**Powered partial-hand prosthesis**

**Who it is for**
- A group of prosthetic clinics fits people who have lost the thumb, index and middle finger of the right hand. They keep the ring and little finger, the palm and a working wrist.
- Most wearers go back to manual work. Hands are knocked, overloaded and serviced often.

**What it is**
- A myoelectric partial hand: the three missing digits are powered, and muscle signals from the remaining hand control them.
- 250 fittings a year, each to one wearer's hand.

**What it must fit**
- Typical palm 74 mm wide and 43 mm thick; wrist 63 × 47 mm.
- Forearm girth 170 to 240 mm.
- The wrist stays free to bend at least 50° each way.

**Size and mass**
- Index and middle finger together within 48 mm across the knuckles; each no wider than 16 mm beyond its knuckle.
- Finger reach from knuckle to tip 75 to 100 mm.
- At most 500 g, worn complete.

**Performance**
- 0.75 kg at the tip of each digit.
- 85°/s at the knuckle, unloaded; at least 80° of closing.
- A 20 kg bag (200 N) carried on one finger, its 20 mm thick handle resting against the knuckle.
- The grip holds when power fails.
- The thumb can face the fingertips or lie at the side, at least 80° apart.
- 6 hours of running. The wearer changes batteries with one hand and no tools.
- The wearer can cut all drives, whatever the software does.

**Environment and standards**
- IP40. Sweat and all-day skin contact; skin materials to ISO 10993.

**Service**
- A clinic changes a digit with hand tools, without soldering or cutting wires.

# The design

**What a pinch and a bag ask of a finger**

I put the middle joint 48 mm out from the knuckle and make the fingertip 40 mm long, which gives a reach of about 87 mm. The fingertip curls together with the knuckle, 1.09° for each degree, so a load on the tip works against both joints. With the finger taken as straight and 0.75 kg bearing 33 mm beyond the middle joint, the knuckle needs 7.36 N × (81 + 1.09 × 33) mm = 0.86 N m. The thumb has no middle joint and needs 7.4 N × 68 mm = 0.50 N m.

The bag is worse. Its handle lies 18.5 mm from the knuckle's axis: 200 N × 18.5 mm = 3.7 N m, four times what the pinch needs. That load is held, never lifted, so structure should carry it and not the motor.

**Motors in the fingers, batteries on the forearm**

Motors on the forearm would leave the fingers slim. But a cable on a drum of 6 mm radius would pull about 140 N across the wearer's wrist, and the wrist's own bending shifts a line on its surface by some 20 mm each way (24 mm × 0.87 rad), against a finger stroke of under 10 mm. So each digit carries its motor in its first segment.

Two battery pods and a controller case side by side are 2 × 25.4 + 28.4 = 79 mm wide, more than the 74 mm palm. They go on a forearm band, where their weight also hangs nearer the elbow.

**A drive that locks**

A spur train would need a brake for the 3.7 N m. A single-start worm of module 0.5 on a 6 mm pitch diameter has a lead angle of 4.8° and holds without current while friction in the mesh stays above about 0.08. The worm walks round a sector of a 25-tooth wheel, which is fixed to the digit's block.

A worm in line with the motor would save the bevels, but it pushes the motor 9 mm outward. With the same fingertip the pinch then needs 0.93 N m. I set the worm across the finger and drive it through a 1:1 bevel pair, so the motor starts behind the knuckle.

The motor is a 10 mm coreless type with a 64:1 planetary head, 42 mm long. The total ratio is 64 × 25 = 1600. At the knuckle it gives 0.6 N m rated and 0.98 N m at stall. The straight-finger pinch lies between them, so it is a short-time load.

The bag puts 3.7 N m / 6.25 mm = 590 N on the teeth. Worm and wheel are therefore case-hardened 16MnCr5, and the wheel is throated to spread the contact. A milled steel support takes the worm's thrust through washers and keeps it out of the gearhead. A 3 mm dowel in the wheel's rim ties it to the knuckle block and takes 3.7 N m / 4.6 mm = 800 N. The bevel gears can't be hobbed like the wheel, so they are metal injection moulded with hub and flat in one piece.

**12 mm of housing round a 10 mm motor**

The housing leaves 1 mm of wall on each side of the motor. Under the bag the two knuckle bushes carry about 820 N together, or 410 N / (4 × 2.2 mm) = 47 MPa in each lug's seat. Printed nylon would be at its limit there, so the housing is milled from 7075 aluminium and anodised. The motor is bonded into its bore, because a clamp screw would bear on a thin ring gear.

**Curling the fingertip**

A second motor, 42 mm long, doesn't fit a 40 mm fingertip. A link would change its leverage over 98° of travel. A 0.5 mm braid, doubled, keeps the ratio: it leaves a 5.6 mm radius at the knuckle, runs in a groove under the motor, and wraps a 5.14 mm drum on the tip. The rated load pulls 7.36 N × 33 / 5.14 = 47 N, shared by two strands. A spring reopens the joint. The price is that only the spring straightens the tip.

**A thumb set by hand**

The thumb uses the same drive. Swinging it sideways with a fourth motor would add another 42 mm unit at the base of the thumb. The wearer parks it instead. Three disc springs press two phenolic washers with 600 N; at a friction of 0.3 the swivel slips at 2 × 600 N × 3.6 mm × 0.3 = 1.3 N m. A sideways knock then turns the thumb, as far as its stops. The swing is 95° between stops.

**Socket, frame and finger seats**

Every hand differs, so the parts that follow it start from a scan. The socket is 2 mm silicone, pressed in sintered tools, with a zip up the little-finger edge to get it on. The frame is sintered PA12: seats, cable duct and screw bosses come in one build, where a laminate would need them bonded in. Four stainless anchors clamp the socket to it.

Each finger hooks a claw under a 2.5 mm stainless plate and is locked by one M3 screw from outside. Part-way through the curl the bag pulls the claw with about 410 N. The plate then reaches about 200 MPa, close to the yield of soft 304, so it is of age-hardened 17-4PH, whose yield of about 1000 MPa is five times the stress. Its front screw pulls about 290 N, which I don't trust to an insert melted into nylon. It runs into a 7 × 6 mm steel nut in a slot behind 4.5 mm of nylon, and the nut presses on that with 290 N / 32 mm² = 9 MPa.

**Muscle signals and wires across the wrist**

Two muscle sites have two gilded domes each, and a fifth dome is the ground. A small amplifier sits on each pair under a silicone hood, so the muscle signals are amplified before they run beside the motor wires. Twelve wires cross the wrist in one loom, heat-set into a flat wave inside a silicone bellows. Both ends are potted, so no pull reaches a plug.

**Band, batteries and switch**

A rubber carrier folds between the pods and the case to suit the arm, and the strap is cut to the wearer's girth. Two 800 mAh lithium polymer cells in series give 7.4 V. Three digits closing at 0.9 A each draw at most 2.7 A from the cells, under the 3 A fuse. The power button works its switch through a chip of its own; held for 1.5 s, it cuts the drives without the processor.

**How the rest is made**

At 250 hands a year most hard plastic parts are sintered PA12 and need no tools. Bushes and special pins are turned. Digit covers, bellows and amplifier hoods are pressed in silicone, because they must stretch or fold.

**Assembly and service**

1. Worm, washers, bevels and bushes go into the gear support.
2. The support is pinned in the housing and the motor bonded in. The wheel follows.
3. Spindle and anchor pin join the segment to its block. Middle joint, tendon, tip and covers complete the finger.
4. The nuts of the two front screws slide into the frame from the palm side. Plates, fingers and thumb go on the frame, then the frame onto the socket, which already carries its domes and amplifiers.
5. The wrist link is laid in, the duct cover closed and the band plugged on.

To change a finger, the clinic removes the three-screw duct cover, pulls one plug and undoes one M3 screw.

**Check against the brief**

- Palm and wrist: the socket follows each wearer's scan; fit to be tested.
- Forearm girth: strap cut to suit; the fold of the battery leads is to be tested.
- Wrist, 50° each way: the bellows is laid out for 60°; to be tested with the loom.
- Width: met, 42.3 mm over both knuckles and 14.3 mm over a finger with its joint pin; that leaves 0.8 mm a side for the boot on the middle joint.
- Reach: met, 87 mm.
- Mass: estimated at 400 g; to be weighed.
- 0.75 kg at the tip: to be tested. The thumb is within rated torque. A straight finger needs 0.86 N m, above the rating and 12% under stall, so it closes slowly and only for seconds.
- 85°/s: to be tested, on the full supply. At rated torque I expect about 30°/s.
- Closing: met, 90° at each knuckle.
- 20 kg bag: missed. The rating doesn't hold further out on the finger, and nothing keeps the handle from sliding there. A rib across the housing's palm side must stop it. How the finger's cover gets over the rib, and how the tendon and the motor's leads pass it, has to be worked out; its height has to be tested with the fingertip curled. The lug's rim is 1 mm; it has to be tested under the load, as have the plate and its nut in the nylon. For the teeth, of module 0.5, the bending and contact stress under 590 N must first be worked out.
- Grip without power: to be tested, with worn and greased teeth.
- Thumb positions: met, 95°.
- Knocks and overload: not shown. The thumb's swivel slips sideways, but nothing slips in the knuckles, so their locked worms take the blow. What teeth and pins survive has to be worked out, then tested.
- 6 hours: to be tested. 800 mAh allows 0.13 A on average. Less 0.03 A for the electronics, three digits together, at 1.8 A, may run about 6% of the time.
- One-handed battery change: to be tested.
- Cutting the drives: provided in the circuit; to be tested.
- IP40: missed. The joints and the ways for leads are open wider than 1 mm. Silicone boots must cover the joints, and slit grommets, which let a digit's plug out, must close the ways for leads. At the fingers' knuckles the boots must lie inside the fairings, which are 20.8 mm wide at a spacing of 21.5 mm; their room there and their drag on the motors and on the fingertip's spring have to be tested.
- Sweat: to be tested. It can get in by the same gaps, and the gearing is plain steel in grease.
- ISO 10993: to be tested. On the hand the skin meets silicone, 316L, gold without nickel and the zip's nylon and painted zinc slider; on the forearm, chloroprene rubber, PA12, webbing and the anodised buckle.
- Changing a digit: met for the fingers. To be tested for the thumb, where sealant on the leads must be peeled off and the swivel opened first.
- 250 a year: no process chosen stands in the way, though 750 of each bevel gear a year are few for a moulding tool.

The model below still has the smooth housing and the open gaps. Both hold up its release, and the first rules out even a trial with a bag on a wearer.

design.py (build123d, millimetres) builds the pieces and their assembly, and ends with product, the parts list, where each made piece names the folder of its shop programs. Its other words: bodies: what moves as one, the first standing still; joins: how the copies of a body hold; joints: a tree, each at 0 in the pose drawn; stops: copies that meet at the end of a range; couples: gears, screws, belts and cables; springs: their two ends; cables: drawn only; order: each copy with the way it comes from, and how far; show: about six seconds of the product at work; stands: false if it is held, hung or bolted down; mounted: what a wall, door or bench holds; yearly: how many are made in a year; spec: the ratings, loads, sizes and flows of such a product; drives: what moves each axis; tools: tool points with their payload; harnesses: wires and cables with their ends, holds and runs, cut to length. Part 1 of 4:

FILE: design.py
"""Myoelectric partial-hand prosthesis, right: powered thumb, index and middle finger, socket, frame and forearm band, on its display arm."""

import math
from functools import cache

from build123d import *


ON = (Align.CENTER, Align.CENTER, Align.MIN)
UNDER = (Align.CENTER, Align.CENTER, Align.MAX)
QUARTERS = ((1, 1), (-1, 1), (-1, -1), (1, -1))
THROUGH = 60
LEAD_IN, EDGE_BREAK, POCKET_R, M2_SINK_R = 0.3, 0.15, 2.1, 2.25
PRINT_PLAY = 0.15
GLUE_PLAY = 0.04
RUN_PLAY, BUSH_PLAY = 0.04, 0.06  # pressing a bush into a closed seat takes half of its play
PRESS, PIN_PRESS = 0.03, 0.02

# Digit: X along the first segment, Y toward its back, Z along the spindle.
MODULE, WHEEL_TEETH, WORM_PITCH_D, PRESSURE_ANGLE, BACKLASH = 0.5, 25, 6, 20, 0.02
WHEEL_R = MODULE * WHEEL_TEETH / 2
WORM_X = -(WHEEL_R + WORM_PITCH_D / 2)
WORM_LEAD = math.pi * MODULE
LEAD_ANGLE = math.degrees(math.atan(MODULE / WORM_PITCH_D))  # under 5 degrees: the grip holds without current
WORM_D, WORM_ROOT_D = WORM_PITCH_D + 2 * MODULE, WORM_PITCH_D - 2.5 * MODULE
WORM_L, WORM_GROOVE, WORM_CHAMFER, WORM_TOP = 5.5, 0.33, 0.8, 9.5
SHAFT_D, SHAFT_FLAT = 2, 0.7
WHEEL_W, WHEEL_HUB_D, WHEEL_HUB_W, WHEEL_BACK_R, SECTOR_GAPS = 4.8, 5, 7.2, 5.55, (4, 14)
WHEEL_RIM_R, THROAT_R, HOB_R = WHEEL_R + 1.5 * MODULE, WORM_PITCH_D / 2 - MODULE, WORM_PITCH_D / 2 + 1.25 * MODULE
SPINDLE_D, ANCHOR_R, ANCHOR_ANGLE = 3, 4.6, 250  # spindle and anchor pin are dowels of one size
SPINDLE_SEAT = SPINDLE_D - PIN_PRESS
KNUCKLE_TRAVEL, HANDLE_X = 90, 18.5  # a bag's handle, 20 thick, lies this far out when it rests against the knuckle
BEVEL_MODULE, BEVEL_TEETH, BEVEL_FACE, BEVEL_BACKLASH = 0.4, 16, 1.4, 0.05
BEVEL_BACK, BEVEL_END, BEVEL_HUB_D = 3.9, 5.5, 3.8  # from the apex; the hub stays clear of the bush, so the washers take the thrust
MOTOR_D, MOTOR_L, GEARHEAD_L, MOTOR_X, MOTOR_Y, MOTOR_SHAFT_L, MOTOR_PILOT_L = 10, 42, 17.5, -3, 12, 3.3, 0.6
HUB_BUSH_D, HUB_BUSH_BORE, HUB_BUSH_L, NOSE_BUSH_D, NOSE_BUSH_L = 4.5, 3.5, 1.6, 3, 1.5
PINION_SHANK, PINION_BORE_L, PINION_END_PLAY = (3, 2.7), 2.7, 0.05
HOUSING_W, HOUSING_TOP, HOUSING_BELLY, HOUSING_END = 12, 18, 5, 39.2
HOUSING_TOP_R, HOUSING_BELLY_R, HOUSING_BACK, HOUSING_BACK_R, HOUSING_CHIN, CHIN_R = 5, 3, -14.7, 6, -6.3, 2
SLOT_W, SLOT_END, WINDOW_END, WINDOW_TOP, GUSSET_END, LUG_R, CORNER_R, PILOT_R = 7.6, -2.5, 8.8, 9, 10, 3, 1.6, 1
STOP_ANGLES = (ANCHOR_ANGLE, ANCHOR_ANGLE + KNUCKLE_TRAVEL)  # the notch meets the anchor pin just past each end of the travel
EAR_R, REBATE_X, REBATE_Y, REBATE_Z, BELLY_X, SINK_R = 3, 14.5, 7.4, 3.6, 13.5, 1.8
BUSH_D, BUSH_L, WORM_BUSH_D, JOINT_BUSH_D, JOINT_BUSH_L = 4, 2.5, 3.5, 3, 7
SUPPORT_W, LIMB_IN, LIMB_OUT, SUPPORT_WALL, SUPPORT_TOP, KEYHOLE_W = 7.5, 3.1, 6.1, -13, 13.8, 2.1
HUB_LIMB, HUB_KEYHOLE_W, WHEEL_ROOM_R, WINDOW_R = (-5.3, -3.05), 3.6, 7.2, 1.1
SUPPORT_PIN, SUPPORT_SCREW, CAP_PIN, CAP_PIN_L, SPRING_PIN_D = (-12.6, -4.4), (-12.5, 4.9), (-10.2, 14.7), 10, 1.5
BLOCK_W, FORK_W, BLOCK_FLOOR, BLOCK_BASE, BLOCK_FRONT, BLOCK_REAR, CHEEK_R = 16, 12.4, -15.8, -18.3, -7, 14, 3.8
TENON_L, TENON_W, TENON_H, TENON_R = 8, 5, 2.2, 1
TENON_Y = (BLOCK_FRONT + BLOCK_REAR) / 2
CLAW_H, CLAW_REACH, CLAW_PLAY, TAIL_END, TAIL_R, TAIL_SCREW_Y = 5, 2.2, 0.1, 24.5, 4.5, 21.5
PLATE_L, PLATE_W, PLATE_T, PLATE_R, PLATE_PITCH, PLATE_PLAY, PLATE_HOLE_D, PLATE_SINK_D = 25, 12, 2.5, 4, 16.5, 0.15, 2.7, 5.6
FINGER_PLATE, FINGER_PLATE_SCREWS, MORTISE_Y = (-PLATE_L / 2, 21.5), (-PLATE_PITCH / 2, 10), 2  # along the seat
PLATE_NUT, NUT_DEPTH, FRONT_SCREW_L = (7, 6, 3), 4.5, 10  # the nut lies this deep behind the nylon, and the screw ends flush with it
CLAMP_WASHER_D, CLAMP_WASHER_T, DIGIT_HOLE_D = 9.5, 2, 3.2
FAIRING_W, FAIRING_WALL, FAIRING_FRONT, FAIRING_EDGE, FAIRING_R = 20.8, 0.9, 1.5, 2.6, 8.3
FAIRING_SCREW, FAIRING_SCREW_D, FAIRING_RIB, DISH_END = (-4.6, 4.4), 1.6, 5, 6
KNUCKLE_SCREW = (-10, -4.6)
JOINT_X, COUPLING = 48, 1.09
TENDON_D, TENDON_R, TENDON_Z, GROOVE_W, GROOVE_TOP = 0.5, 5.6, -3, 1.5, 6.2  # two strands side by side
DRUM_R = TENDON_R / COUPLING
LOBE_ANGLES, LOBE_HUB_D, LOBE_TAIL_R, LOBE_CORNER_R, DRUM_ANGLES = (-25, 112), 4.6, 3, 1.2, (-95, 52)
BOLLARD, BOLLARD_D, CLAMP_X, CLAMP_D, CLAMP_T, CLAMP_BORE, CLAMP_GAP, BOSS_D, BOSS_H = (4.25, 95), 2, 10.6, 5.4, 1.9, 3.3, 0.15, 3.2, 0.45
LEAD_GROOVE = ((17, 6.6), (9.5, 6.6), (5.3, 3.7))  # as wide and deep as the tendon's is wide
HEAD_R, HEAD_W, HEAD_EDGE, HEAD_GAP, HEAD_ROOM_R, HOOD_ANGLE = 7.3, 14, 4.5, 7.3, 5.9, 42
JOINT_PIN_D, PIN_HEAD_D, PIN_HEAD_T, EAR_T = 2, 3.4, (HEAD_W - HOUSING_W) / 2, (HOUSING_W - MOTOR_D) / 2
CLIP_D, CLIP_BORE, CLIP_T, CLIP_PLAY, CLIP_LAND = 4, 1.5, 0.4, 0.05, 0.8  # E-clip DIN 6799 1.5 and its groove
CLIP_Z = HOUSING_W + 2 * CLIP_PLAY
ROLLER_X, ROLLER_D, ROLLER_L, ROLLER_BORE, ROLLER_PIN_D, ROLLER_PIN_END = 41.7, 4, 2.6, 1.1, 1, 1.5
ROLLER_Y = TENDON_R + (TENDON_D + ROLLER_D) / 2
CORE_R, CORE_Y, CORE_Z, CORE_END, DRUM_W, CORE_HUB_D, CORE_SCREW_X = 5.4, (-1.5, 3.2), (-2.4, 0.2), 27, 1.1, 4.2, 17.5
CORE_MID = sum(CORE_Y) / 2
POST_D, POST_L, POST_NECK_D, POST_NECK_W, POST_NECK_AT = 2, 5.8, 1.4, 1, 1.45
HEAD_POST, CORE_POST_X, SPRING_Z = (4.7, 18), 24, 1.95
SPRING_D, SPRING_WIRE, SPRING_COILS, SPRING_FREE = 3, 0.4, 33, 13.6  # over the coils; it pulls 1.3 N open and 4 N curled
COVER_T, CREASE_R, CREASE = 0.8, HEAD_R + 0.3, ((4.5, 9), (4.5, 1), (8.2, 1), (11.8, -9))
COVER_STRETCH, BEAD_W, BEAD_H, TIP_BEAD_X = 0.25, 1.6, 0.6, 29  # the covers are moulded 4% small, with a bead inside
# Rows of sculpted bodies: place along, from and to across, from and to sideways, fullness (2 is an ellipse; or one for each quarter).
DIGIT_N = (2.5, 3.4, 3.4, 2.5)
SLEEVE = [(6, 4, 18.8, -6.9, 6.9, DIGIT_N), (24, 3.3, 19, -7.1, 7.1, DIGIT_N), (HOUSING_END, 4, 18.8, -6.9, 6.9, DIGIT_N)]
SLEEVE_MOUTH = ((7, 22), (7, 12), (17, 8.5), (17, 0))
TIP = [(2, -6.6, 7.1, -7, 7, 2.7), (13, -6.6, 6.7, -7, 7, 2.6), (21, -5.8, 6.4, -6.7, 6.7, 2.5), (28, -6, 7, -6.7, 6.7, 2.4), (33, -6.9, 4.8, -6.4, 6.4, 2.3), (37, -7, 2.4, -5.8, 5.8, 2.2)]
TIP_END, TIP_FACET = 40.5, Plane((39.5, -3.8, 0), z_dir=Vector(1, 0, 0).rotate(Axis.Z, -30))
THUMB = [(6, 4.2, 18.8, -6.8, 6.8, DIGIT_N), (44, 4.2, 18.8, -6.8, 6.8, DIGIT_N), (55, 4, 19.2, -7.1, 7.1, (2.5, 3, 3, 2.5)), (62, 4.2, 16.4, -6.3, 6.3, 2.5), (68, 4.6, 12, -4.8, 4.8, 2.3)]
THUMB_END, THUMB_FACET, THUMB_BARREL_END, THUMB_PAD = 72, Plane.YZ.offset(70.8), 53, 1.5

# Thumb swivel, in the thumb block's frame.
SWIVEL_X, SWIVEL_BACK, SWIVEL_NOSE_R, SWIVEL_FOOT, CLEVIS = -21.5, -27.7, 6, 16, (0, 10)
SWIVEL_D, SWIVEL_HEAD_D, SWIVEL_HEAD_L, SWIVEL_SHANK_L, SWIVEL_THREAD_D, SWIVEL_THREAD_L, SWIVEL_PITCH = 5, 8, 3.6, 21.2, 4, 5.3, 0.5
KEY_W, KEY_R, KEY_L = 2, 3, 2.8
FRICTION_D, FRICTION_BORE, FRICTION_T, LUG_H, LUG_RING_R, LUG_NECK_W, LUG_REACH, LUG_FOOT_T = 9.4, 5.1, 0.8, 8, 5, 6, 15.5, 2.5
LUG_TAPPED, LUG_DRILLED = 6.5, 8
DISCS, DISC_D, DISC_BORE, DISC_T, DISC_CONE = 3, 12.5, 6.2, 0.7, 0.1  # in series, pressed 0.6 mm to 600 N: the swivel slips at 1.3 N m
CAP_D, CAP_L, CAP_CHAMFER = 13, 3.2, 0.6
SPIGOT_D, SPIGOT_RELIEF, SPANNER_HOLE_D, SPANNER_DEPTH, SPANNER_PITCH = 6, (4.1, 1.2), 1.5, 1.5, 7.4
LEAD_STEP, LEAD_STEP_R = (4, 3.8, -2), 3.2  # toward the knuckle, deep, and past the axis
KNUCKLE_R, KNUCKLE_BACK = 13, -16.5  # the round fairing, centred on its screws

# Pose and travel.
FINGER_SEATS = [((17, 34, 224.5), 18), ((12.5, 12.5, 225.5), 20)]  # index, middle: spindle, and the block's lean toward the back
FINGER_FLEX, TIP_FLEX = 35, 51
SWIVEL_AT, SWIVEL_HEADING, SWIVEL_LEAN, SWING_TRAVEL = (54.8, 30, 181.3), 48, 23, 95
THUMB_FLEX = 17

# Hand, socket and frame, in the product's frame.
ARM = [(0, -37.5, 37.5, -39, 39, 2), (36, -30.4, 35.2, -33.5, 33.5, 2), (69, -24, 34.7, -31, 31, 2), (100, -18.2, 35, -30, 30, 2.1),
       (119, -13.4, 34, -32, 31, 2.2), (137, -11, 35.2, -37.5, 35, 2.4), (154, -10.3, 33, -39, 35, 2.5), (168, -9.8, 30.5, -39, 32, 2.5),
       (177, -9.5, 29, -39, 22, 2.5), (182, -9.3, 28, -39, 9, 2.5), (190, -9.1, 27, -39, -0.5, 2.5), (200, -9, 25.8, -39, -2, 2.5), (209, -9, 25, -39, -2, 2.5)]
PALM_TOP, COLLAR = 220, (226, -9, 24, -39, -2, 2.5)
# Natural fingers: x, y, z, half thickness, half width.
LITTLE_FINGER = [(9, -28, 202, 10, 7.5), (10, -29.5, 216, 11.3, 8.3), (12.5, -30, 229, 10.8, 8.3), (22.5, -30.5, 244, 8.6, 7.7), (31, -30, 257, 6.3, 6.8)]
RING_FINGER = [(6, -13, 202, 10, 7.5), (5, -12.3, 222, 11.3, 8.3), (6, -12, 243, 11, 8.6), (14, -12, 256, 9.6, 8.5), (27, -11.5, 265.5, 8.6, 8), (42.5, -11, 273, 7.2, 7.2)]
SOCKET_T, SKIN_PLAY, FRAME_PLAY, SOCKET_HEM = 2, 0.1, 0.25, 119.5
SOCKET_OUT = SKIN_PLAY + SOCKET_T
SOCKET_RIM = Plane((8, -20, 212.7), z_dir=(0.17, -0.19, 1))
SOCKET_LIP = [(198, -10, 26.6, -43.3, -8, 2.8), (214, -10, 26, -42.8, -8, 2.8)]  # the frame hangs on it under a carried load
SOCKET_HEEL = Plane((-2, 0, SOCKET_HEM), z_dir=(0.4, 0, 1))
ZIP_X, ZIP_TOP, ZIP_W, ZIP_COIL_W, ZIP_PITCH = 9.4, 181, 6.4, 3.6, 1.5
ZIP_TAPE, ZIP_TAPE_W, ZIP_TAPE_END, ZIP_CHANNEL_W, ZIP_LIP = (0.9, 1.3), 20, 185, 8.4, 0.55  # the tape lies between two heights over the skin
SLIDER_Z, SLIDER, PULL = 129, (7, 9, 2.6), (4.2, 14, 1)
SLIDER_GAP, SLIDER_WALL, SLIDER_FLANGE, SLIDER_WEB = 2.4, 0.6, 1.1, (1, 2.5)
FRAME = [(130, -16, 39.5, -40, 38.5, 2.4), (136, -15.6, 42, -42, 39.6, 2.45), (145, -15.3, 46.3, -43, 41, (2.5, 2.7, 2.7, 2.35)), (157, -15, 47, -43.6, 42, (2.6, 2.9, 2.9, 2.3)),
         (172, -15, 44, -43.6, 43.5, (2.9, 3, 3.1, 2.2)), (185, -14.8, 38.5, -43.6, 44.5, (3.4, 3, 3.4, 2.4)), (200, -13.6, 31.2, -43.6, 45, (3.4, 3, 3.5, 3.1)), (224, -13, 28.5, -43.6, 45, (3.4, 3, 3.5, 3.4))]
FRAME_HEM, FRAME_RIM_SLOPE = 135.5, 6
FRAME_RIM = [(-50, 200.5), (-38, 202), (-24, 206), (-8, 213), (6, 212), (26, 204), (52, 198)]  # y, z
ARCH = [(-13, 131), (-7.5, 137), (-3.8, 150), (-2.4, 172), (0.5, 186), (9, 193), (18.5, 187), (23, 172), (24, 152), (26, 141), (31, 136.5), (38, 131)]  # x, z
MOUTH_Z = 146
DUCT = [(MOUTH_Z, -23, -5, -17.2, 17.2, 5), (160, -23, -5, -16.6, 21.5, 4.5), (172, -20, -4, -12.8, 24, 4), (186, -18.8, -3, -10.5, 25, 3.5), (197, -16.8, -3, -6, 22, 2.6), (206, -11, -5, 0, 14, 2)]
DUCT_ROOM = [(150, -21.5, -6, -12.3, 13, 7), (155, -21.4, -6, -12.2, 16, 5), (162, -21, -6, -11.4, 19.5, 4.5), (172, -18.4, -5, -10, 21.5, 5), (185, -17.2, -2, -8.6, 22, 4.5), (193, -15.8, 0, -4, 20, 4)]
DUCT_SEAM_LEAN, DUCT_COVER_TOP, COVER_SCREW_SEAT, COVER_BOSS_D = 4, 200.5, 1.8, 6.4
COVER_SCREWS = ((-13.7, 3.4), (13.7, 3.4), (8, 50.6))  # across the seam, and up it from the mouth
GALLERY = [(134, 24, 39.6, -17, 6, 4), (146, 24, 41.5, -18.5, 18, 3.5), (155, 18, 44, -19, 26, 3), (170, 2, 41.5, -20, 36, 3.5), (182, -10, 37, -19, 40, 3.5), (190, -10.5, 33, -12, 40, 3.5), (195, -9, 29, -1, 37, 3)]
THENAR = [(-9, -12, 12, -18, 15, 2.3), (-4, -9.5, 9.5, -15.5, 14.4, 2.6), (0, -6.8, 6.8, -13.2, 13.2, 3.5)]
THENAR_WALL = ((-11, 0), (-17.5, 17.5), (-6, 20))  # it ties the thumb's seat to the far side of the frame
PEDESTAL = [(-22, -5, 5, -8, 12, 2.5), (-9, -9.6, 9.6, -11.6, 13, 4), (0, -10.4, 10.4, -12.8, 13, 5)]
FINGER_ROOM = (22, 41, 3.5)  # across, front to back, and shift toward the back
DECK_T, INSERT_BOSS_D, INSERT_BOSS_L = 3.5, 7.5, 6.2
PALM_SCREW_L, BACK_SCREW_L, PALM_LAND_T = 10, 3, 2.2
FRAME_SCREWS = [(154, -31, PALM_SCREW_L), (156, 214, BACK_SCREW_L)]  # height, bearing round the hand, length
FRAME_SCREWS += [(147, 90, BACK_SCREW_L), (153, 137, BACK_SCREW_L)]  # on the thumb side, under the fingers' load
ANCHOR_FLANGE_D, ANCHOR_FLANGE_T, ANCHOR_HUB_D, ANCHOR_HUB_L, ANCHOR_BARREL_D, ANCHOR_L = 15, 0.6, 10, 2.2, 4.2, 4.6
ANCHOR_SUNK, ANCHOR_SQUEEZE, ANCHOR_TAPPED, ANCHOR_KEY_W, ANCHOR_KEY_H = 0.25, 0.3, 3.3, 4.4, 0.8
FRAME_SCREW_D, FRAME_SCREW_TIP, FRAME_WASHER_T = 2.5, 2.1, 0.5  # the tip's height in its anchor
MUSCLE_SITES, GROUND_SITE = [(158, -4), (165, 175)], (176, 90)  # height and bearing
DOME_D, DOME_H, DOME_RIM, DOME_PITCH, DOME_STUD_L, PAD_T = 7, 1.6, 0.4, 10, 6.2, 2.6
DOME_SEAT, DOME_SHOULDER_D, DOME_HOLE_D, DOME_FLATS = 0.2, 3.6, 3.2, (1.3, 1)  # the silicone seals on the shoulder
AMP_W, AMP_L, AMP_T, AMP_R, AMP_SHIFT, AMP_STUD_X, AMP_PLUG_Y = 13, 23, 0.8, 2, 3, -3.2, 11.1
HOOD_ROOM, HOOD_WALL, HOOD_MOUTH_W, HOOD_LIP, HOOD_LIP_T = 3.9, 0.8, 5.3, 0.6, 0.5
LEAD_HOLE_D, LEAD_Y, LEAD_Z, LEAD_IN_REBATE = 3, 2.5, 8.75, (LEAD_GROOVE[0][1], 4.4)
PLUG_WAY, THUMB_LEAD_ANGLE, THUMB_LEAD_REACH = (3.7, 4.4), 58, 21  # it passes a two-way PicoBlade plug
PAIR_X, PAIR_Y, PAIR_Z, SOCKET_PAIR = -4, (17.5, 6.5, 12), 190.3, (-15.3, 12.4, 168)  # the digits' plugs and the socket's, behind the duct cover

# Forearm band: X across, Y up the arm, Z away from the skin.
BAND_AT, BAND_LEAN = (-27.3, 0, 54.5), 10
CARRIER_T, CARRIER_L, CARRIER_FLAT, POD_ANGLE, POD_FLAT, PEG_D, CASE_PEGS, BAY_PEGS = 1.5, 52, 14.4, 31, 26.4, 4, 36, 22
SOLE_X = 3.7  # from here outward a bay's own sole takes the carrier's place
CASE_W, CASE_L, CASE_H, CASE_R, CASE_EDGE, CASE_WALL, CASE_FLOOR, CASE_SPLIT = 28.4, 66, 12, 4, 2.5, 1.3, 1, 6.4
BOARD_W, BOARD_L, BOARD_T, BOARD_R, BOARD_Y, BOARD_Z, CASE_SCREWS = 25, 56, 1, 2.5, -3, 3.6, (14, -10)
POST_OD, BUTTON_Y, BUTTON_D, SWITCH_H, LAMP_AT, LAMP_D = 5.4, 2, 9, 2, (8, 9), 2
WELL_D, WELL_DEPTH, CASE_LEAD_Y = 12, 1.2, -28.4  # the key lies below the lid's face
PLUG_X, PLUG_Y, CELL_PADS = (-4.95, 6.95), 21.1, (8.9, -17.6)
BAY_DAB_X, SHRINK_END, SLACK_LOOP = 8, (10.5, -29.3, 7.2), (7.5, -25, 9)  # the battery leads are held in the bays, and their slack lies in the case
POD_W, POD_L, POD_H, POD_R, POD_EDGE, BAY_FLOOR, BAY_SIDE = 25.4, 68, 11.8, 5, 4.5, 1, 5
PACK_W, PACK_L, PACK_Y, PACK_WALL, PACK_FLOOR, PACK_EDGE, PACK_ROOF_R = 22.8, 57, 0.3, 0.9, 0.8, 4, 1.8
CELL, CONTACT_PITCH, CONTACT_Z, CONTACT_D, CONTACT_HEAD_D, CONTACT_HEAD_T = (20, 52.5, 8), 4, 5.5, 2, 3, 0.4
TAB_ROOM = 1  # for the cell's folded tabs; over the cell 1.1 is left for swelling
EJECT_W, EJECT_T, EJECT_ROOT, EJECT_ARM, EJECT_BOW, EJECT_ANGLE, EJECT_FREE = 6, 0.25, 4, 15, 14, 0.4, 16
EJECT_R = EJECT_BOW / math.radians(EJECT_ANGLE) - EJECT_T / 2
PIN_BLOCK = (8, 3, 4)
CATCH_W, CATCH_ARM, CATCH_REACH, CATCH_PLATE, CATCH_HEAD, CATCH_STOP = 16, 0.95, 3, (18.6, 1.2), 3.6, 0.8
BARB, BARB_Z, TOE, TOE_Z, PACK_HEEL, PACK_END_WALLS, PACK_SWING = 0.8, 9, 1.5, (8.5, 9.8), 1, (1.2, 1.9), 12
PORT = (21, 8)  # the bellows' neck
# The bellows' folds start inside its cuff. For 60 degrees of the wrist each way they open and close 32 mm, from 23 to 87 mm; they are solid at 19 and flat at 99.
BELLOWS, BELLOWS_FOLDS, FOLD_H, FOLD_FLAT, BELLOWS_WALL, BELLOWS_ROUND = (25, 10), 18, 2.3, 0.3, 0.95, 0.42
FOLDS_START, FOLDS_BEND, CUFF_END, CUFF_PLAY, CUFF_WALL, CUFF_RIM, CUFF_RIM_L = 36.5, (56, 88), 59.5, 0.1, 0.8, 0.4, 2.4
BELLOWS_END_X, BELLOWS_COLLAR, BELLOWS_BEAD = -17.8, (18, 7), 1.2  # its upper end stands upright in the frame
# The loom is twisted, and heat-set on pins into a flat wave. Its 96 mm span 26 to 90 between the collars; closed, the loops have a radius of 3.7 and just clear each other.
WAVE_CROSSINGS, WAVE_R, WAVE_ANGLE, WAVE_STRAIGHT, WAVE_START, POTTED_L = 5, 5.6, 82, 3.2, 35, 4
STRAP_AT, STRAP_DROOP, STRAP_W, STRAP_T, HOOK_T = (0, 0, 52), 5, 25, 1.5, 2  # 25 mm webbing
WING_Y, WING_T, WING_END, WING_NOTCH = 37, 4.6, -4.5, -10.8
STRAP_PIN_X, STRAP_PIN_D, STRAP_PIN_L = -7.35, 2.5, 36
LOOP_X, LOOP_BAR, LOOP_SPAN, LOOP_TURN, LOOP_SLOT, LOOP_RAIL, LOOP_RIBS, STITCH_ROWS = 8, 2, 15, 21, 2.4, 1.2, 3, (0.5, 2.3, 4.1)
STRAP_CENTRE, STRAP_R, STRAP_END, HOOK_ANGLES = (1.9, 0), 34.6, 55, (-35, 52)  # the strap is cut to its wearer's girth, 155 to 270, before the hook tape is sewn on


def polar(radius, angle):
    return Vector(radius, 0).rotate(Axis.Z, angle)


def blend(rows, steps, k, t):
    """The row at share t from row k to the next, on curves that pass through all rows and never overshoot them."""
    def slope(i, c):
        rates = [(rows[j + 1][c] - rows[j][c]) / steps[j] for j in (i - 1, i) if 0 <= j < len(steps)]
        return 2 * rates[0] * rates[-1] / (rates[0] + rates[-1]) if rates[0] * rates[-1] > 0 else 0
    return [(1 + 2 * t) * (1 - t) ** 2 * a + t * t * (3 - 2 * t) * b + steps[k] * t * (1 - t) * ((1 - t) * slope(k, c) - t * slope(k + 1, c))
            for c, (a, b) in enumerate(zip(rows[k], rows[k + 1]))]


def row_steps(rows):
    return [math.hypot(b[0] - a[0], max(abs(q - p) for p, q in zip(a[1:5], b[1:5]))) for a, b in zip(rows, rows[1:])]


def surface(rows, k, t, bearings):
    """Points and outward normals of a sculpted body, at share t from row k to the next."""
    full = [(*r[:5], *(r[5] if isinstance(r[5], tuple) else [r[5]] * 4)) for r in rows]
    here, below, above = (blend(full, row_steps(rows), k, t + d) for d in (0, -0.01, 0.01))

    def point(row, bearing):
        z, x0, x1, y0, y1, *n = row
        c, s, power = math.cos(math.radians(bearing)), math.sin(math.radians(bearing)), n[int(bearing % 360 // 90)]
        r = (abs(c) ** power + abs(s) ** power) ** (-1 / power)
        return Vector((x0 + x1 + (x1 - x0) * r * c) / 2, (y0 + y1 + (y1 - y0) * r * s) / 2, z)
    return [(point(here, b), (point(here, b + 1) - point(here, b - 1)).cross(point(above, b) - point(below, b)).normalized()) for b in bearings]


def ring(points):
    return Wire([Edge.make_spline(points, periodic=True, parameters=list(range(len(points) + 1)))])


def body(rows, grow=0.0, first=0, at=Plane.XY, pitch=6):
    """A smooth solid along Z through the rows from number first on, its surface moved outward by grow."""
    counts = [math.ceil(step / pitch) for step in row_steps(rows)]
    levels = [(k, i / n) for k, n in enumerate(counts) for i in range(n) if k >= first] + [(len(counts) - 1, 1)]
    rings = [[p + n * grow for p, n in surface(rows, k, t, range(0, 360, 15))] for k, t in levels]
    for end in (0, -1):
        rings[end] = [Vector(p.X, p.Y, sum(q.Z for q in rings[end]) / len(rings[end])) for p in rings[end]]
    return Solid.make_loft([ring([at.from_local_coords(p) for p in points]) for points in rings])


def domed(rows, end):
    """The rows, closed by a dome that reaches to end."""
    z, x0, x1, y0, y1, n = rows[-1]
    x, y = (x0 + x1) / 2, (y0 + y1) / 2
    return rows + [(z + (end - z) * q.Y, x + (x0 - x) * q.X, x + (x1 - x) * q.X, y + (y0 - y) * q.X, y + (y1 - y) * q.X, n) for q in (polar(1, a) for a in (30, 55, 78))]


def limb(rows):
    """A natural finger: ovals along a bent line, and a round end."""
    steps, rings = [math.dist(a[:3], b[:3]) for a, b in zip(rows, rows[1:])], []
    for k, t in [(k, t) for k in range(len(steps)) for t in (0, 1 / 3, 2 / 3)] + [(len(steps) - 1, 1)]:
        *centre, thick, wide = blend(rows, steps, k, t)
        way = Vector(blend(rows, steps, k, t + 0.01)[:3]) - Vector(centre)
        plane = Plane(centre, x_dir=Vector(0, 1, 0).cross(way), z_dir=way)
        for q in (polar(1, a) for a in ((0, 25, 45, 65, 82) if t == 1 else (0,))):
            rings.append(ring([plane.from_local_coords((thick * q.X * p.X, wide * q.X * p.Y, thick * q.Y)) for p in (polar(1, b) for b in range(0, 360, 30))]))
    return Solid.make_loft(rings)


def on_skin(z, bearing, lift=0.0):
    """The place on the hand at that height and bearing: Z points out of the skin, Y up the hand."""
    k, low, high = max(i for i, row in enumerate(ARM) if row[0] <= z), 0, 1
    for _ in range(20):
        (point, normal), = surface(ARM, k, (low + high) / 2, [bearing])
        low, high = ((low + high) / 2, high) if point.Z < z else (low, (low + high) / 2)
    return Plane(point + normal * lift, x_dir=Vector(0, 0, 1).cross(normal), z_dir=normal).location


def spot(place, *point):
    return (place * Pos(*point)).position


def way(place, *direction):
    return spot(place, *direction) - place.position


def along(start, end):
    return Plane(start, z_dir=Vector(end) - Vector(start)).location


def rounded(*corners):
    """A face through corners (x, y) or (x, y, radius)."""
    face = Face(Wire.make_polygon([c[:2] for c in corners]))
    for x, y, radius in (c for c in corners if len(c) > 2):
        face = face.fillet_2d(radius, [face.vertices().sort_by_distance((x, y, 0))[0]])
    return face if face.normal_at().Z > 0 else -face


def near(shapes, *points):
    return [shapes.sort_by_distance(Vector(p))[0] for p in points]


def slab(x, y, z):
    """A block between two values on each axis."""
    return Solid.make_box(x[1] - x[0], y[1] - y[0], z[1] - z[0], Plane((x[0], y[0], z[0])))


def both(size, middle=0.0):
    return middle - size / 2, middle + size / 2


def tooth_gap(module, teeth, backlash):
    """The gap between two involute teeth, centred on +X."""
    pitch_r, pressure = module * teeth / 2, math.radians(PRESSURE_ANGLE)
    base_r, root_r = pitch_r * math.cos(pressure), pitch_r - 1.25 * module

    def flank(r, side):
        roll = math.acos(min(base_r / r, 1))
        half = (math.pi * module / 2 + backlash) / (2 * pitch_r) + math.tan(roll) - roll - math.tan(pressure) + pressure
        return polar(r, side * math.degrees(half))
    radii = (base_r, pitch_r + 0.2 * module, pitch_r + 1.2 * module)
    edges = [Edge.make_three_point_arc(*(flank(r, side) for r in radii)) for side in (1, -1)]
    edges += [Edge.make_line(flank(root_r, 0.7 * side), flank(base_r, side)) for side in (1, -1)]
    return Face(Wire(edges + [Edge.make_line(flank(r, side), flank(r, -side)) for r, side in ((root_r, 0.7), (radii[-1], 1))]))


# Places.
FINGER_BASES = [Plane(at, x_dir=Vector(0, 0, 1).rotate(Axis.Y, -lean), z_dir=(0, -1, 0)).location for at, lean in FINGER_SEATS]
THUMB_BASE = Pos(SWIVEL_AT) * Rot(Z=SWIVEL_HEADING) * Rot(Y=-SWIVEL_LEAN) * Rot(X=-90) * Pos(-SWIVEL_X, 0)
BASES, FLEXES = [*FINGER_BASES, THUMB_BASE], [FINGER_FLEX, FINGER_FLEX, THUMB_FLEX]
SEGMENTS = [base * Rot(Z=-flex) for base, flex in zip(BASES, FLEXES)]
FINGERS = SEGMENTS[:2]
JOINT = Pos(JOINT_X, MOTOR_Y)
JOINT_PINS = [segment * JOINT * Pos(Z=HOUSING_W / 2) * Rot(X=180) for segment in FINGERS]
TIPS = [segment * JOINT * Rot(Z=-TIP_FLEX) for segment in FINGERS]
WORM_AXIS = Plane((WORM_X, 0, 0), x_dir=(1, 0, 0), z_dir=(0, 1, 0)).location
MOTOR_AXIS = Plane((MOTOR_X, MOTOR_Y, 0), x_dir=(0, -1, 0), z_dir=(-1, 0, 0)).location
WORM_TURNS = [180 + WHEEL_TEETH * flex for flex in FLEXES]
WORMS = [segment * WORM_AXIS * Rot(Z=turn) for segment, turn in zip(SEGMENTS, WORM_TURNS)]
SHAFTS = [segment * MOTOR_AXIS * Rot(Z=180 / BEVEL_TEETH - turn) for segment, turn in zip(SEGMENTS, WORM_TURNS)]
BEVEL_R = BEVEL_MODULE * BEVEL_TEETH / 2
BEVEL_TIP, BEVEL_ROOT = (Vector(BEVEL_R, -BEVEL_R) + polar(depth * BEVEL_MODULE, 45) for depth in (1, -1.5))
BEVEL_TOE = 1 - BEVEL_FACE / (BEVEL_R * math.sqrt(2))
PINION_NOSE = (WORM_X - SUPPORT_WALL - PINION_END_PLAY, WORM_X - SUPPORT_WALL + NOSE_BUSH_L)
BEVEL_HEEL = ((BEVEL_ROOT.X, -BEVEL_BACK), (BEVEL_TIP.X + 0.01, BEVEL_TIP.Y - 0.4))
ANCHOR_AT = polar(ANCHOR_R, ANCHOR_ANGLE)
SPRING_POSTS = (polar(HEAD_POST[0], HEAD_POST[1] + TIP_FLEX) + (0, 0, SPRING_Z), Vector(CORE_POST_X, CORE_MID, SPRING_Z))
SPRING_L = (SPRING_POSTS[1] - SPRING_POSTS[0]).length - SPRING_D
SPRING_PLACE = along(*SPRING_POSTS) * Pos(Z=SPRING_D / 2)
TIP_OPEN = TIP_FLEX - FINGER_FLEX * COUPLING
CLAMP = Pos(CLAMP_X, CORE_MID, CORE_Z[0] - CLAMP_GAP) * Rot(X=180)
SWIVEL_AXIS = Plane((SWIVEL_X, 0, 0), x_dir=(1, 0, 0), z_dir=(0, 1, 0)).location
SWIVEL = THUMB_BASE * SWIVEL_AXIS
LUG_TOP = CLEVIS[1] - FRICTION_T - LUG_H
SWING_STOP = SWIVEL_X - (FORK_W * math.cos(math.radians(SWING_TRAVEL / 2)) - LUG_NECK_W) / (2 * math.sin(math.radians(SWING_TRAVEL / 2)))
KEY_Y = LUG_TOP - FRICTION_T - SWIVEL_HEAD_L + 1.2
DISC_H = DISC_T + DISC_CONE
CAP_SEAT = SWIVEL_FOOT + DISCS * DISC_H
SPIGOT_L = CAP_SEAT - (LUG_TOP - FRICTION_T + SWIVEL_SHANK_L - SWIVEL_THREAD_L)
FACING = Plane((0, 0, 0), x_dir=(0, 0, -1), z_dir=(1, 0, 0)).location
SEATS = [base * Pos(BLOCK_BASE - PLATE_T, TENON_Y) * FACING for base in FINGER_BASES] + [THUMB_BASE * Pos(SWIVEL_X - LUG_REACH - PLATE_T, LUG_TOP + LUG_H / 2) * FACING]
PLATE_FIXINGS = [seat * Pos(0, y) for seat, places in zip(SEATS, (FINGER_PLATE_SCREWS, FINGER_PLATE_SCREWS, both(PLATE_PITCH))) for y in places]
FRONT_FIXINGS, INSERT_FIXINGS = PLATE_FIXINGS[:4:2], PLATE_FIXINGS[1:4:2] + PLATE_FIXINGS[4:]  # the fingers' front screws have nuts, the others inserts
FAIRING_FIXINGS = [THUMB_BASE * Pos(*FAIRING_SCREW) * Rot(X=turn) * Pos(Z=FAIRING_W / 2) for turn in (0, 180)]
KNUCKLE_FIXINGS = [base * Pos(*KNUCKLE_SCREW) * Rot(X=turn) * Pos(Z=FAIRING_W / 2) for base, turn in zip(FINGER_BASES, (180, 0))]  # on each finger's free side
THUMB_LEAD_WAY = THUMB_BASE * Pos(SWIVEL_X, BLOCK_FRONT + 2) * Rot(Y=-THUMB_LEAD_ANGLE) * Pos(Z=THUMB_LEAD_REACH)
ANCHORS = [on_skin(z, bearing, -ANCHOR_SUNK) for z, bearing, _ in FRAME_SCREWS]
SCREW_SEATS = [place * Pos(Z=FRAME_SCREW_TIP + length - FRAME_WASHER_T) for place, (_, _, length) in zip(ANCHORS, FRAME_SCREWS)]
DUCT_SEAM = Plane((BELLOWS_END_X, 0, MOUTH_Z), x_dir=(0, 1, 0), z_dir=Vector(1, 0, 0).rotate(Axis.Y, DUCT_SEAM_LEAN)).location
COVER_FIXINGS = [DUCT_SEAM * Pos(at) * Rot(X=180) for at in COVER_SCREWS]
SITES = [on_skin(*site, SKIN_PLAY) for site in MUSCLE_SITES]
DOMES = [site * Pos(AMP_STUD_X, y) for site in SITES for y in both(DOME_PITCH)] + [on_skin(*GROUND_SITE, SKIN_PLAY)]
DOME_NUTS = [place * Pos(Z=PAD_T + t) for place, t in zip(DOMES, [AMP_T] * 4 + [0.5])]
SLIDER_PLACE = Pos(ZIP_X - on_skin(SLIDER_Z, 270).position.X, 0) * on_skin(SLIDER_Z, 270, SOCKET_OUT + 0.6)
BAND = Pos(BAND_AT) * Rot(Y=BAND_LEAN) * Plane((0, 0, 0), x_dir=(0, -1, 0), z_dir=(-1, 0, 0)).location
CASE = BAND * Pos(Z=CARRIER_T)
POD_SEATS = [Pos(side * CARRIER_FLAT, 0) * Rot(Y=side * POD_ANGLE) * Pos(side * POD_FLAT / 2, 0, CARRIER_T) for side in (1, -1)]
PODS = [BAND * seat for seat in POD_SEATS]
PACK_ENDS = both(PACK_L, PACK_Y)
PACK_ROOM = (PACK_ENDS[0] + PACK_END_WALLS[0], PACK_ENDS[1] - PACK_END_WALLS[1])
BAY_LEAD_Y = PACK_ENDS[0] - 1.2 - PIN_BLOCK[1] / 2
STRAP = Pos(STRAP_AT) * Rot(Y=STRAP_DROOP)
STRAP_PINS = [STRAP * Pos(STRAP_PIN_X, y, -STRAP_PIN_L / 2) for y in both(2 * WING_Y)]
LOOP = Pos(LOOP_X, -WING_Y) * Rot(Z=LOOP_TURN)
PORT_Z = CARRIER_T + CASE_SPLIT
CUFF_BORE = [size + 2 * CUFF_PLAY for size in BELLOWS]
CUFF = [size + 2 * CUFF_WALL for size in CUFF_BORE]
CUFF_R, CUFF_START = BELLOWS_ROUND * CUFF_BORE[1] + CUFF_WALL, CASE_L / 2 + 0.1
EJECT_AT = Pos(0, PACK_ENDS[1] + CATCH_REACH + CATCH_PLATE[1], BAY_FLOOR - EJECT_T) * Rot(Z=-90)


# Drive.
def housing_section(belly=HOUSING_BELLY, belly_r=HOUSING_BELLY_R, grow=0.0):
    """Across the first segment, on Plane.YZ."""
    half, low = HOUSING_W / 2 + grow, (belly_r + grow,) if belly_r else ()
    return rounded((belly - grow, -half, *low), (HOUSING_TOP + grow, -half, HOUSING_TOP_R + grow), (HOUSING_TOP + grow, half, HOUSING_TOP_R + grow), (belly - grow, half, *low))


def housing_outline():
    """The housing from the side: gear case, lug with its stop notch, tube and ears."""
    with BuildSketch() as outline:
        add(rounded((HOUSING_BACK, HOUSING_CHIN, CHIN_R), (-2.6, HOUSING_CHIN, 0.6), (-2.6, -LUG_R - 1), (4.2, -LUG_R - 1), (4.2, -0.7), (GUSSET_END - 0.8, HOUSING_BELLY, CORNER_R),
                    (HOUSING_END, HOUSING_BELLY), (HOUSING_END, MOTOR_Y - EAR_R, CORNER_R), (JOINT_X, MOTOR_Y - EAR_R), (JOINT_X, MOTOR_Y + EAR_R),
                    (HOUSING_END, MOTOR_Y + EAR_R, CORNER_R), (HOUSING_END, HOUSING_TOP), (HOUSING_BACK, HOUSING_TOP, HOUSING_BACK_R)))
        with Locations(JOINT):
            Circle(EAR_R)
        SlotArc(Edge.make_circle(ANCHOR_R, start_angle=STOP_ANGLES[0], end_angle=STOP_ANGLES[1]), 2 * CORNER_R, mode=Mode.SUBTRACT)
        add(rounded((-2.6, -9), (9, -9), (9, -2.6), (3.6, -2.6), (0, -4.6), (-2.6, -4.6)), mode=Mode.SUBTRACT)
    return outline.sketch.faces().sort_by(SortBy.AREA)[-1]


@cache
def make_motor_housing():
    with BuildPart() as housing:
        extrude(housing_outline(), HOUSING_W / 2 + 1, both=True)
        extrude(Plane.YZ * housing_section(HOUSING_CHIN - 1, 0), THROUGH, both=True, mode=Mode.INTERSECT)
        pilot = Plane((BELLY_X, HOUSING_BELLY - PILOT_R, -HOUSING_W / 2), x_dir=(0, 1, 0), z_dir=(1, 0, 0))
        with BuildSketch(pilot) as corner:  # the belly's rounded edge runs out at the gusset
            Rectangle(PILOT_R + HOUSING_BELLY_R, HOUSING_BELLY_R, align=Align.MIN)
            with Locations((PILOT_R + HOUSING_BELLY_R, HOUSING_BELLY_R)):
                Circle(HOUSING_BELLY_R + 0.01, mode=Mode.SUBTRACT)
        extrude(amount=HOUSING_END, mode=Mode.SUBTRACT)
        revolve(corner.sketch, Axis(pilot.origin, (0, 0, 1)), 90, mode=Mode.SUBTRACT)
        with Locations(MOTOR_AXIS):
            Cylinder(MOTOR_D / 2, THROUGH, align=UNDER, mode=Mode.SUBTRACT)
        add(slab((-THROUGH, SLOT_END), both(THROUGH), both(SLOT_W)), mode=Mode.SUBTRACT)
        add(slab((-THROUGH, GUSSET_END), (-THROUGH, HOUSING_BELLY), both(SLOT_W)), mode=Mode.SUBTRACT)
        with BuildSketch(Plane.XZ):  # window for the wheel
            RectangleRounded(2 * WINDOW_END, SLOT_W, POCKET_R)
        extrude(amount=-WINDOW_TOP, mode=Mode.SUBTRACT)
        add(slab((0, THROUGH), (HOUSING_BELLY, GROOVE_TOP), both(GROOVE_W, TENDON_Z)), mode=Mode.SUBTRACT)
        with BuildSketch(Plane.XY.offset(REBATE_Z)):  # rebate for the motor leads
            add(rounded((REBATE_X, 0), (THROUGH, 0), (THROUGH, REBATE_Y), (REBATE_X, REBATE_Y, CORNER_R)))
        extrude(amount=HOUSING_W, mode=Mode.SUBTRACT)
        with BuildSketch(Plane.XY.offset(HOUSING_W / 2)):  # between cover and fairing they are potted in a groove
            for start, end in zip(LEAD_GROOVE, LEAD_GROOVE[1:]):
                SlotArc(Edge.make_line(start, end), GROOVE_W)
        extrude(amount=-GROOVE_W, mode=Mode.SUBTRACT)
        for at, d in (((0, 0), BUSH_D), ((JOINT_X, MOTOR_Y), JOINT_PIN_D), (SUPPORT_PIN, SPRING_PIN_D), (CAP_PIN, SPRING_PIN_D)):
            with Locations(at):
                Hole(d / 2)
        with Locations(*(Pos(*SUPPORT_SCREW) * Rot(X=turn) * Pos(Z=HOUSING_W / 2) for turn in (0, 180))):
            CounterSinkHole(0.9, SINK_R, HOUSING_W / 2, 90)
    return housing.part


def gear_case_outline():
    return rounded((HOUSING_BACK, -LIMB_OUT, CHIN_R), (0, -LIMB_OUT), (0, HOUSING_TOP), (HOUSING_BACK, HOUSING_TOP, HOUSING_BACK_R))


def support_outline():
    with BuildSketch() as outline:
        add(rounded((-THROUGH, -THROUGH), (-4.6, -THROUGH), (-4.6, -LIMB_IN), (SUPPORT_WALL, -LIMB_IN, WINDOW_R), (SUPPORT_WALL, LIMB_IN, WINDOW_R), (HUB_LIMB[1], LIMB_IN), (HUB_LIMB[1], SUPPORT_TOP),
                    (HUB_LIMB[0], SUPPORT_TOP), (HUB_LIMB[0], LIMB_OUT, WINDOW_R), (SUPPORT_WALL, LIMB_OUT, CORNER_R), (SUPPORT_WALL, SUPPORT_TOP), (-THROUGH, SUPPORT_TOP)))
        add(gear_case_outline(), mode=Mode.INTERSECT)
        Circle(WHEEL_ROOM_R, mode=Mode.SUBTRACT)
    return outline.face()


@cache
def make_gear_support():
    """Two limbs carry the worm and two the bevel pinion; the shafts go in through keyholes, and their bushes after them. The gearhead's pilot enters the hub bush's seat."""
    with BuildPart() as support:
        extrude(support_outline(), SUPPORT_W / 2, both=True)
        with Locations(WORM_AXIS):
            Hole(WORM_BUSH_D / 2)
        add(slab(both(KEYHOLE_W, WORM_X), both(THROUGH), (0, SUPPORT_W)), mode=Mode.SUBTRACT)
        for seat, keyhole, side in ((HUB_BUSH_D, HUB_KEYHOLE_W, 1), (NOSE_BUSH_D, KEYHOLE_W, -1)):
            with BuildSketch(Plane.YZ.offset(WORM_X)):
                with Locations((MOTOR_Y, 0)):
                    Circle(seat / 2)
                    Rectangle(seat, keyhole, align=(Align.MIN, Align.CENTER))
            extrude(amount=side * THROUGH, mode=Mode.SUBTRACT)
        for at, d in ((SUPPORT_PIN, SPRING_PIN_D), (SUPPORT_SCREW, 1.6)):
            with Locations(at):
                Hole(d / 2)
    return support.part


@cache
def make_gear_cap():
    """It straddles the pinion's shank, and bears on the support's rear limb."""
    ledge, back, front, roof = SUPPORT_TOP + 0.1, SUPPORT_WALL + 0.1, WORM_X + 1.3, 16.1
    with BuildPart() as cap:
        with BuildSketch():
            add(rounded((-THROUGH, ledge), (back, ledge), (back, MOTOR_Y), (front, MOTOR_Y), (front, roof), (MOTOR_X - 0.1, roof), (MOTOR_X - 0.1, THROUGH), (-THROUGH, THROUGH)))
            add(gear_case_outline(), mode=Mode.INTERSECT)
        extrude(amount=(SLOT_W - PRINT_PLAY) / 2, both=True)
        extrude(Plane.YZ * housing_section(), -THROUGH, mode=Mode.INTERSECT)
        add(slab((back, 0), (0, CAP_PIN[1]), both(HUB_KEYHOLE_W)), mode=Mode.SUBTRACT)
        with Locations(CAP_PIN):
            Hole(SPRING_PIN_D / 2 + PRINT_PLAY)
    return cap.part

@cache
def make_worm():
    """Single start, right-handed, in one piece with its shaft."""
    rise = (WORM_D - WORM_ROOT_D) / 2 + 0.1
    mouth, start = WORM_GROOVE / 2 + rise * math.tan(math.radians(PRESSURE_ANGLE)), -3 * WORM_LEAD
    with BuildPart() as groove:
        with BuildSketch(Plane.XZ):
            with Locations((WORM_ROOT_D / 2, start)):
                Polygon((0, -WORM_GROOVE / 2), (rise, -mouth), (rise, mouth), (0, WORM_GROOVE / 2), align=None)
        sweep(path=Edge.make_helix(WORM_LEAD, WORM_LEAD, WORM_PITCH_D / 2, center=(0, 0, start)), is_frenet=True)
    with BuildPart() as worm:
        Cylinder(WORM_D / 2, WORM_L, rotation=(0, 0, 45))
        chamfer(worm.edges().filter_by(GeomType.CIRCLE), WORM_CHAMFER)
        for turn in range(6):
            add(Pos(Z=turn * WORM_LEAD) * groove.part, mode=Mode.SUBTRACT)
        with BuildPart(Plane.XY.offset(-LIMB_OUT)) as shaft:
            Cylinder((SHAFT_D - RUN_PLAY) / 2, LIMB_OUT + WORM_TOP, align=ON)
            chamfer(shaft.edges().filter_by(GeomType.CIRCLE), EDGE_BREAK)
        add(slab((SHAFT_FLAT, SHAFT_D), both(WORM_D), (MOTOR_Y - BEVEL_END, MOTOR_Y)), mode=Mode.SUBTRACT)
    return worm.part


def bevel(hub, front, bore_l):
    """Straight mitre gear, its apex at the origin and its hub toward -Z; hub and front are the profile behind and before the teeth."""
    gap = Plane((0, 0, -2 * BEVEL_R), x_dir=(1, 0, 1), z_dir=(-1, 0, 1)) * tooth_gap(BEVEL_MODULE, BEVEL_TEETH * math.sqrt(2), BEVEL_BACKLASH)
    cutter = Solid.make_loft([scale(gap, share, about=(0, 0, 0)).face().outer_wire() for share in (1.15, BEVEL_TOE - 0.12)], ruled=True)
    with BuildPart() as gear:
        with BuildSketch(Plane.XZ):
            Polygon((0, -BEVEL_END), *hub, *BEVEL_HEEL, BEVEL_TIP, BEVEL_TIP * BEVEL_TOE, BEVEL_ROOT * BEVEL_TOE, *front, align=None)
        revolve(axis=Axis.Z)
        with PolarLocations(0, BEVEL_TEETH, 180 / BEVEL_TEETH):
            add(cutter, mode=Mode.SUBTRACT)
        with BuildSketch(Plane.XY.offset(-BEVEL_END)):
            Circle((SHAFT_D + GLUE_PLAY) / 2)
            split(bisect_by=Plane.YZ.offset(SHAFT_FLAT + GLUE_PLAY / 2), keep=Keep.BOTTOM)
        extrude(amount=bore_l, mode=Mode.SUBTRACT)
    return gear.part


@cache
def make_bevel_gear():
    return bevel([(BEVEL_HUB_D / 2 - 0.03, -BEVEL_END), (BEVEL_HUB_D / 2, -BEVEL_BACK)], [(0, BEVEL_ROOT.Y * BEVEL_TOE)], BEVEL_END)


@cache
def make_bevel_pinion(stock=0.0, draft=0.0):
    """It runs in a bush on each side of its teeth and slides on the flat of the gearmotor's shaft, which gives it torque alone. Its journals are moulded with stock and draft."""
    hub, nose, (root, end) = (HUB_BUSH_BORE - RUN_PLAY) / 2 + stock, (SHAFT_D - RUN_PLAY) / 2 + stock, PINION_SHANK
    return bevel([(hub, -BEVEL_END), (hub + draft, -BEVEL_BACK)],
                 [(root / 2, BEVEL_ROOT.Y * BEVEL_TOE), (end / 2, PINION_NOSE[0]), (nose + draft, PINION_NOSE[0]), (nose, PINION_NOSE[1]), (0, PINION_NOSE[1])], PINION_BORE_L)


def lobe_outline(radius, angles, hub_d, tail_r=0):
    """The sector that the tendon wraps, on its hub; a round tail eases it off the second end."""
    rim = radius - TENDON_D / 2
    ends = [polar(rim, a) for a in angles]
    with BuildSketch() as lobe:
        with BuildLine():
            arc = CenterArc((0, 0), rim, angles[0], angles[1] - angles[0])
            if tail_r:
                arc = JernArc(arc @ 1, arc % 1, tail_r, 150)
            Polyline(arc @ 1, (0, 0), ends[0])
        make_face()
        Circle(hub_d / 2)
        fillet(near(lobe.vertices(), *ends[:1 if tail_r else 2]), LOBE_CORNER_R)
        fillet(lobe.vertices().sort_by_distance((0, 0, 0))[:2], WINDOW_R)
    return lobe.face()


SECTOR_ANGLES = [(gap + 0.5) * 360 / WHEEL_TEETH for gap in SECTOR_GAPS]


def sector_relief():
    """What is taken off the wheel beyond its working teeth."""
    arc = Edge.make_circle(WHEEL_BACK_R + WINDOW_R, start_angle=SECTOR_ANGLES[1] + 9, end_angle=SECTOR_ANGLES[0] + 351)
    with BuildSketch() as relief:
        SlotArc(arc, 2 * WINDOW_R)
    return relief.face()


def wheel_gap(z):
    """The gap that the worm's thread sweeps out of the wheel, at z from its middle plane and about +X."""
    slant, rise = math.tan(math.radians(PRESSURE_ANGLE)), WORM_LEAD / math.tau

    def flank(x, side):
        """Where the thread's flank lies along the worm, x from its axis, and the point of the wheel that it touches."""
        r, depth = math.hypot(x, z), x - WORM_PITCH_D / 2
        y = rise * math.atan2(z, x) + side * (WORM_LEAD / 4 + BACKLASH / 2 + (WORM_PITCH_D / 2 - r) * slant)
        touch = depth / (rise * z / r ** 2 + side * slant * x / r)
        return y, Vector(WHEEL_R - depth, touch, z).rotate(Axis.Z, math.degrees((y - touch) / WHEEL_R))
    crest, floor, past = math.sqrt(WORM_D ** 2 / 4 - z * z), -WORM_X - math.sqrt(HOB_R ** 2 - z * z), WORM_ROOT_D / 2 - 0.1
    flanks = [[flank(crest + (past - crest) * i / 4, side)[1] for i in range(5)] for side in (1, -1)]
    roots = [polar(floor, math.degrees(flank(crest, side)[0] / WHEEL_R)) + (0, 0, z) for side in (1, -1)]
    left, right = (Edge.make_spline(points, parameters=list(range(5))) for points in (flanks[0], flanks[1][::-1]))
    return Wire([Edge.make_line(roots[0], left @ 0), left, Edge.make_line(left @ 1, right @ 0), right, Edge.make_line(right @ 1, roots[1]), Edge.make_line(roots[1], roots[0])])


@cache
def make_wheel_sector():
    """Throated, so that the worm bears on lines across two or three teeth. Case-hardened like it, and run in molybdenum disulphide grease: the locked mesh carries every load on the digit."""
    cutter = Solid.make_loft([wheel_gap((WHEEL_W / 2 + 0.05) * math.sin(math.radians(angle)) / math.sin(math.radians(48))) for angle in range(-48, 49, 12)])
    with BuildPart() as wheel:
        with BuildSketch(Plane.XZ):
            Rectangle(WHEEL_RIM_R, WHEEL_W, align=(Align.MIN, Align.CENTER))
            with Locations((-WORM_X, 0)):
                Circle(THROAT_R, mode=Mode.SUBTRACT)
        revolve(axis=Axis.Z)
        with PolarLocations(0, SECTOR_GAPS[1] - SECTOR_GAPS[0] + 1, SECTOR_ANGLES[0], SECTOR_ANGLES[1] - SECTOR_ANGLES[0], endpoint=True):
            add(cutter, mode=Mode.SUBTRACT)
        extrude(sector_relief(), WHEEL_W, both=True, mode=Mode.SUBTRACT)
        Cylinder(WHEEL_HUB_D / 2, WHEEL_HUB_W / 2, align=ON)
        extrude(lobe_outline(TENDON_R, LOBE_ANGLES, LOBE_HUB_D, LOBE_TAIL_R), WHEEL_HUB_W / 2, dir=(0, 0, -1))
        with Locations((0, 0), ANCHOR_AT):  # the anchor pin lies in the rim like a round key
            Hole(SPINDLE_D / 2)
    return wheel.part


def sleeve(outer, bore, length, edge=EDGE_BREAK):
    with BuildPart() as part:
        Cylinder(outer / 2, length, align=ON)
        if edge:
            chamfer(part.edges().filter_by(GeomType.CIRCLE), edge)
        if bore:
            Hole(bore / 2)
    return part.part


@cache
def make_knuckle_bush():
    return sleeve(BUSH_D + PRESS, SPINDLE_D + BUSH_PLAY, BUSH_L)


@cache
def make_worm_bush():
    return sleeve(WORM_BUSH_D + PRESS, SHAFT_D, LIMB_OUT - LIMB_IN)


@cache
def make_hub_bush():
    return sleeve(HUB_BUSH_D + PRESS, HUB_BUSH_BORE, HUB_BUSH_L)


@cache
def make_nose_bush():
    return sleeve(NOSE_BUSH_D + PRESS, SHAFT_D, NOSE_BUSH_L)


@cache
def make_joint_bush():
    return sleeve(JOINT_BUSH_D + PRESS, JOINT_PIN_D + BUSH_PLAY, JOINT_BUSH_L)


@cache
def make_roller():
    return sleeve(ROLLER_D, ROLLER_BORE, ROLLER_L)


# Knuckle blocks, mounts and swivel.
def cheek_outline(back, rear, tail=0):
    shoulder = Vector(BLOCK_FLOOR + 3, rear)
    touch = polar(CHEEK_R, math.degrees(math.atan2(shoulder.Y, shoulder.X) - math.acos(CHEEK_R / shoulder.length)))
    peak = shoulder + (touch - shoulder) * ((CHEEK_R - shoulder.X) / (touch.X - shoulder.X))
    foot = shoulder + (touch - shoulder) * ((BLOCK_FLOOR - shoulder.X) / (touch.X - shoulder.X))
    end = [(foot.X, foot.Y, TAIL_R), (BLOCK_FLOOR, tail), (back, tail)] if tail else [(shoulder.X, rear, 4), (back, rear)]
    return rounded((back, BLOCK_FRONT), (0, BLOCK_FRONT, 3), (CHEEK_R, -1.6, CHEEK_R), (CHEEK_R, peak.Y, CHEEK_R), *end)


def fork(outline, fixing):
    """Floor and two cheeks, which carry the spindle, the wheel's anchor pin and the fairing."""
    with BuildPart() as block:
        extrude(outline, BLOCK_W / 2, both=True)
        add(slab((BLOCK_FLOOR, THROUGH), both(THROUGH), both(FORK_W)), mode=Mode.SUBTRACT)
        with Locations(*(at + (0, 0, BLOCK_W / 2) for at in (Vector(), ANCHOR_AT))):
            CounterSinkHole(SPINDLE_SEAT / 2, SPINDLE_SEAT / 2 + LEAD_IN, counter_sink_angle=90)
        with Locations(fixing):
            Hole(FAIRING_SCREW_D / 2)
    return block.part


def claw_outline():
    return Plane.YZ.offset(BLOCK_BASE) * Pos(TENON_Y + MORTISE_Y - CLAW_REACH, 0) * rounded(*((x * TENON_L / 2, y * TENON_W / 2, TENON_R) for x, y in QUARTERS))


@cache
def make_knuckle_block():
    """Its claw drops through the plate's mortise and slides forward under it; one screw through the tail locks it from outside."""
    with BuildPart() as block:
        add(fork(cheek_outline(BLOCK_BASE, BLOCK_REAR, TAIL_END), KNUCKLE_SCREW))
        extrude(claw_outline(), -CLAW_H)
        add(slab((BLOCK_BASE - PLATE_T - CLAW_PLAY, BLOCK_BASE), (-THROUGH, TENON_Y + MORTISE_Y - TENON_L / 2), both(THROUGH)), mode=Mode.SUBTRACT)
        with Locations(Pos(BLOCK_BASE, TAIL_SCREW_Y) * FACING):
            Hole(DIGIT_HOLE_D / 2)
    return block.part


def lead_step():
    """The step on which the motor's leads cross the swivel at its axis."""
    x, _, z = LEAD_STEP
    return Plane.XZ.offset(-BLOCK_FRONT) * Pos(SWIVEL_X, 0) * rounded((-BLOCK_W, z), (x, z, LEAD_STEP_R), (x, BLOCK_W), (-BLOCK_W, BLOCK_W))
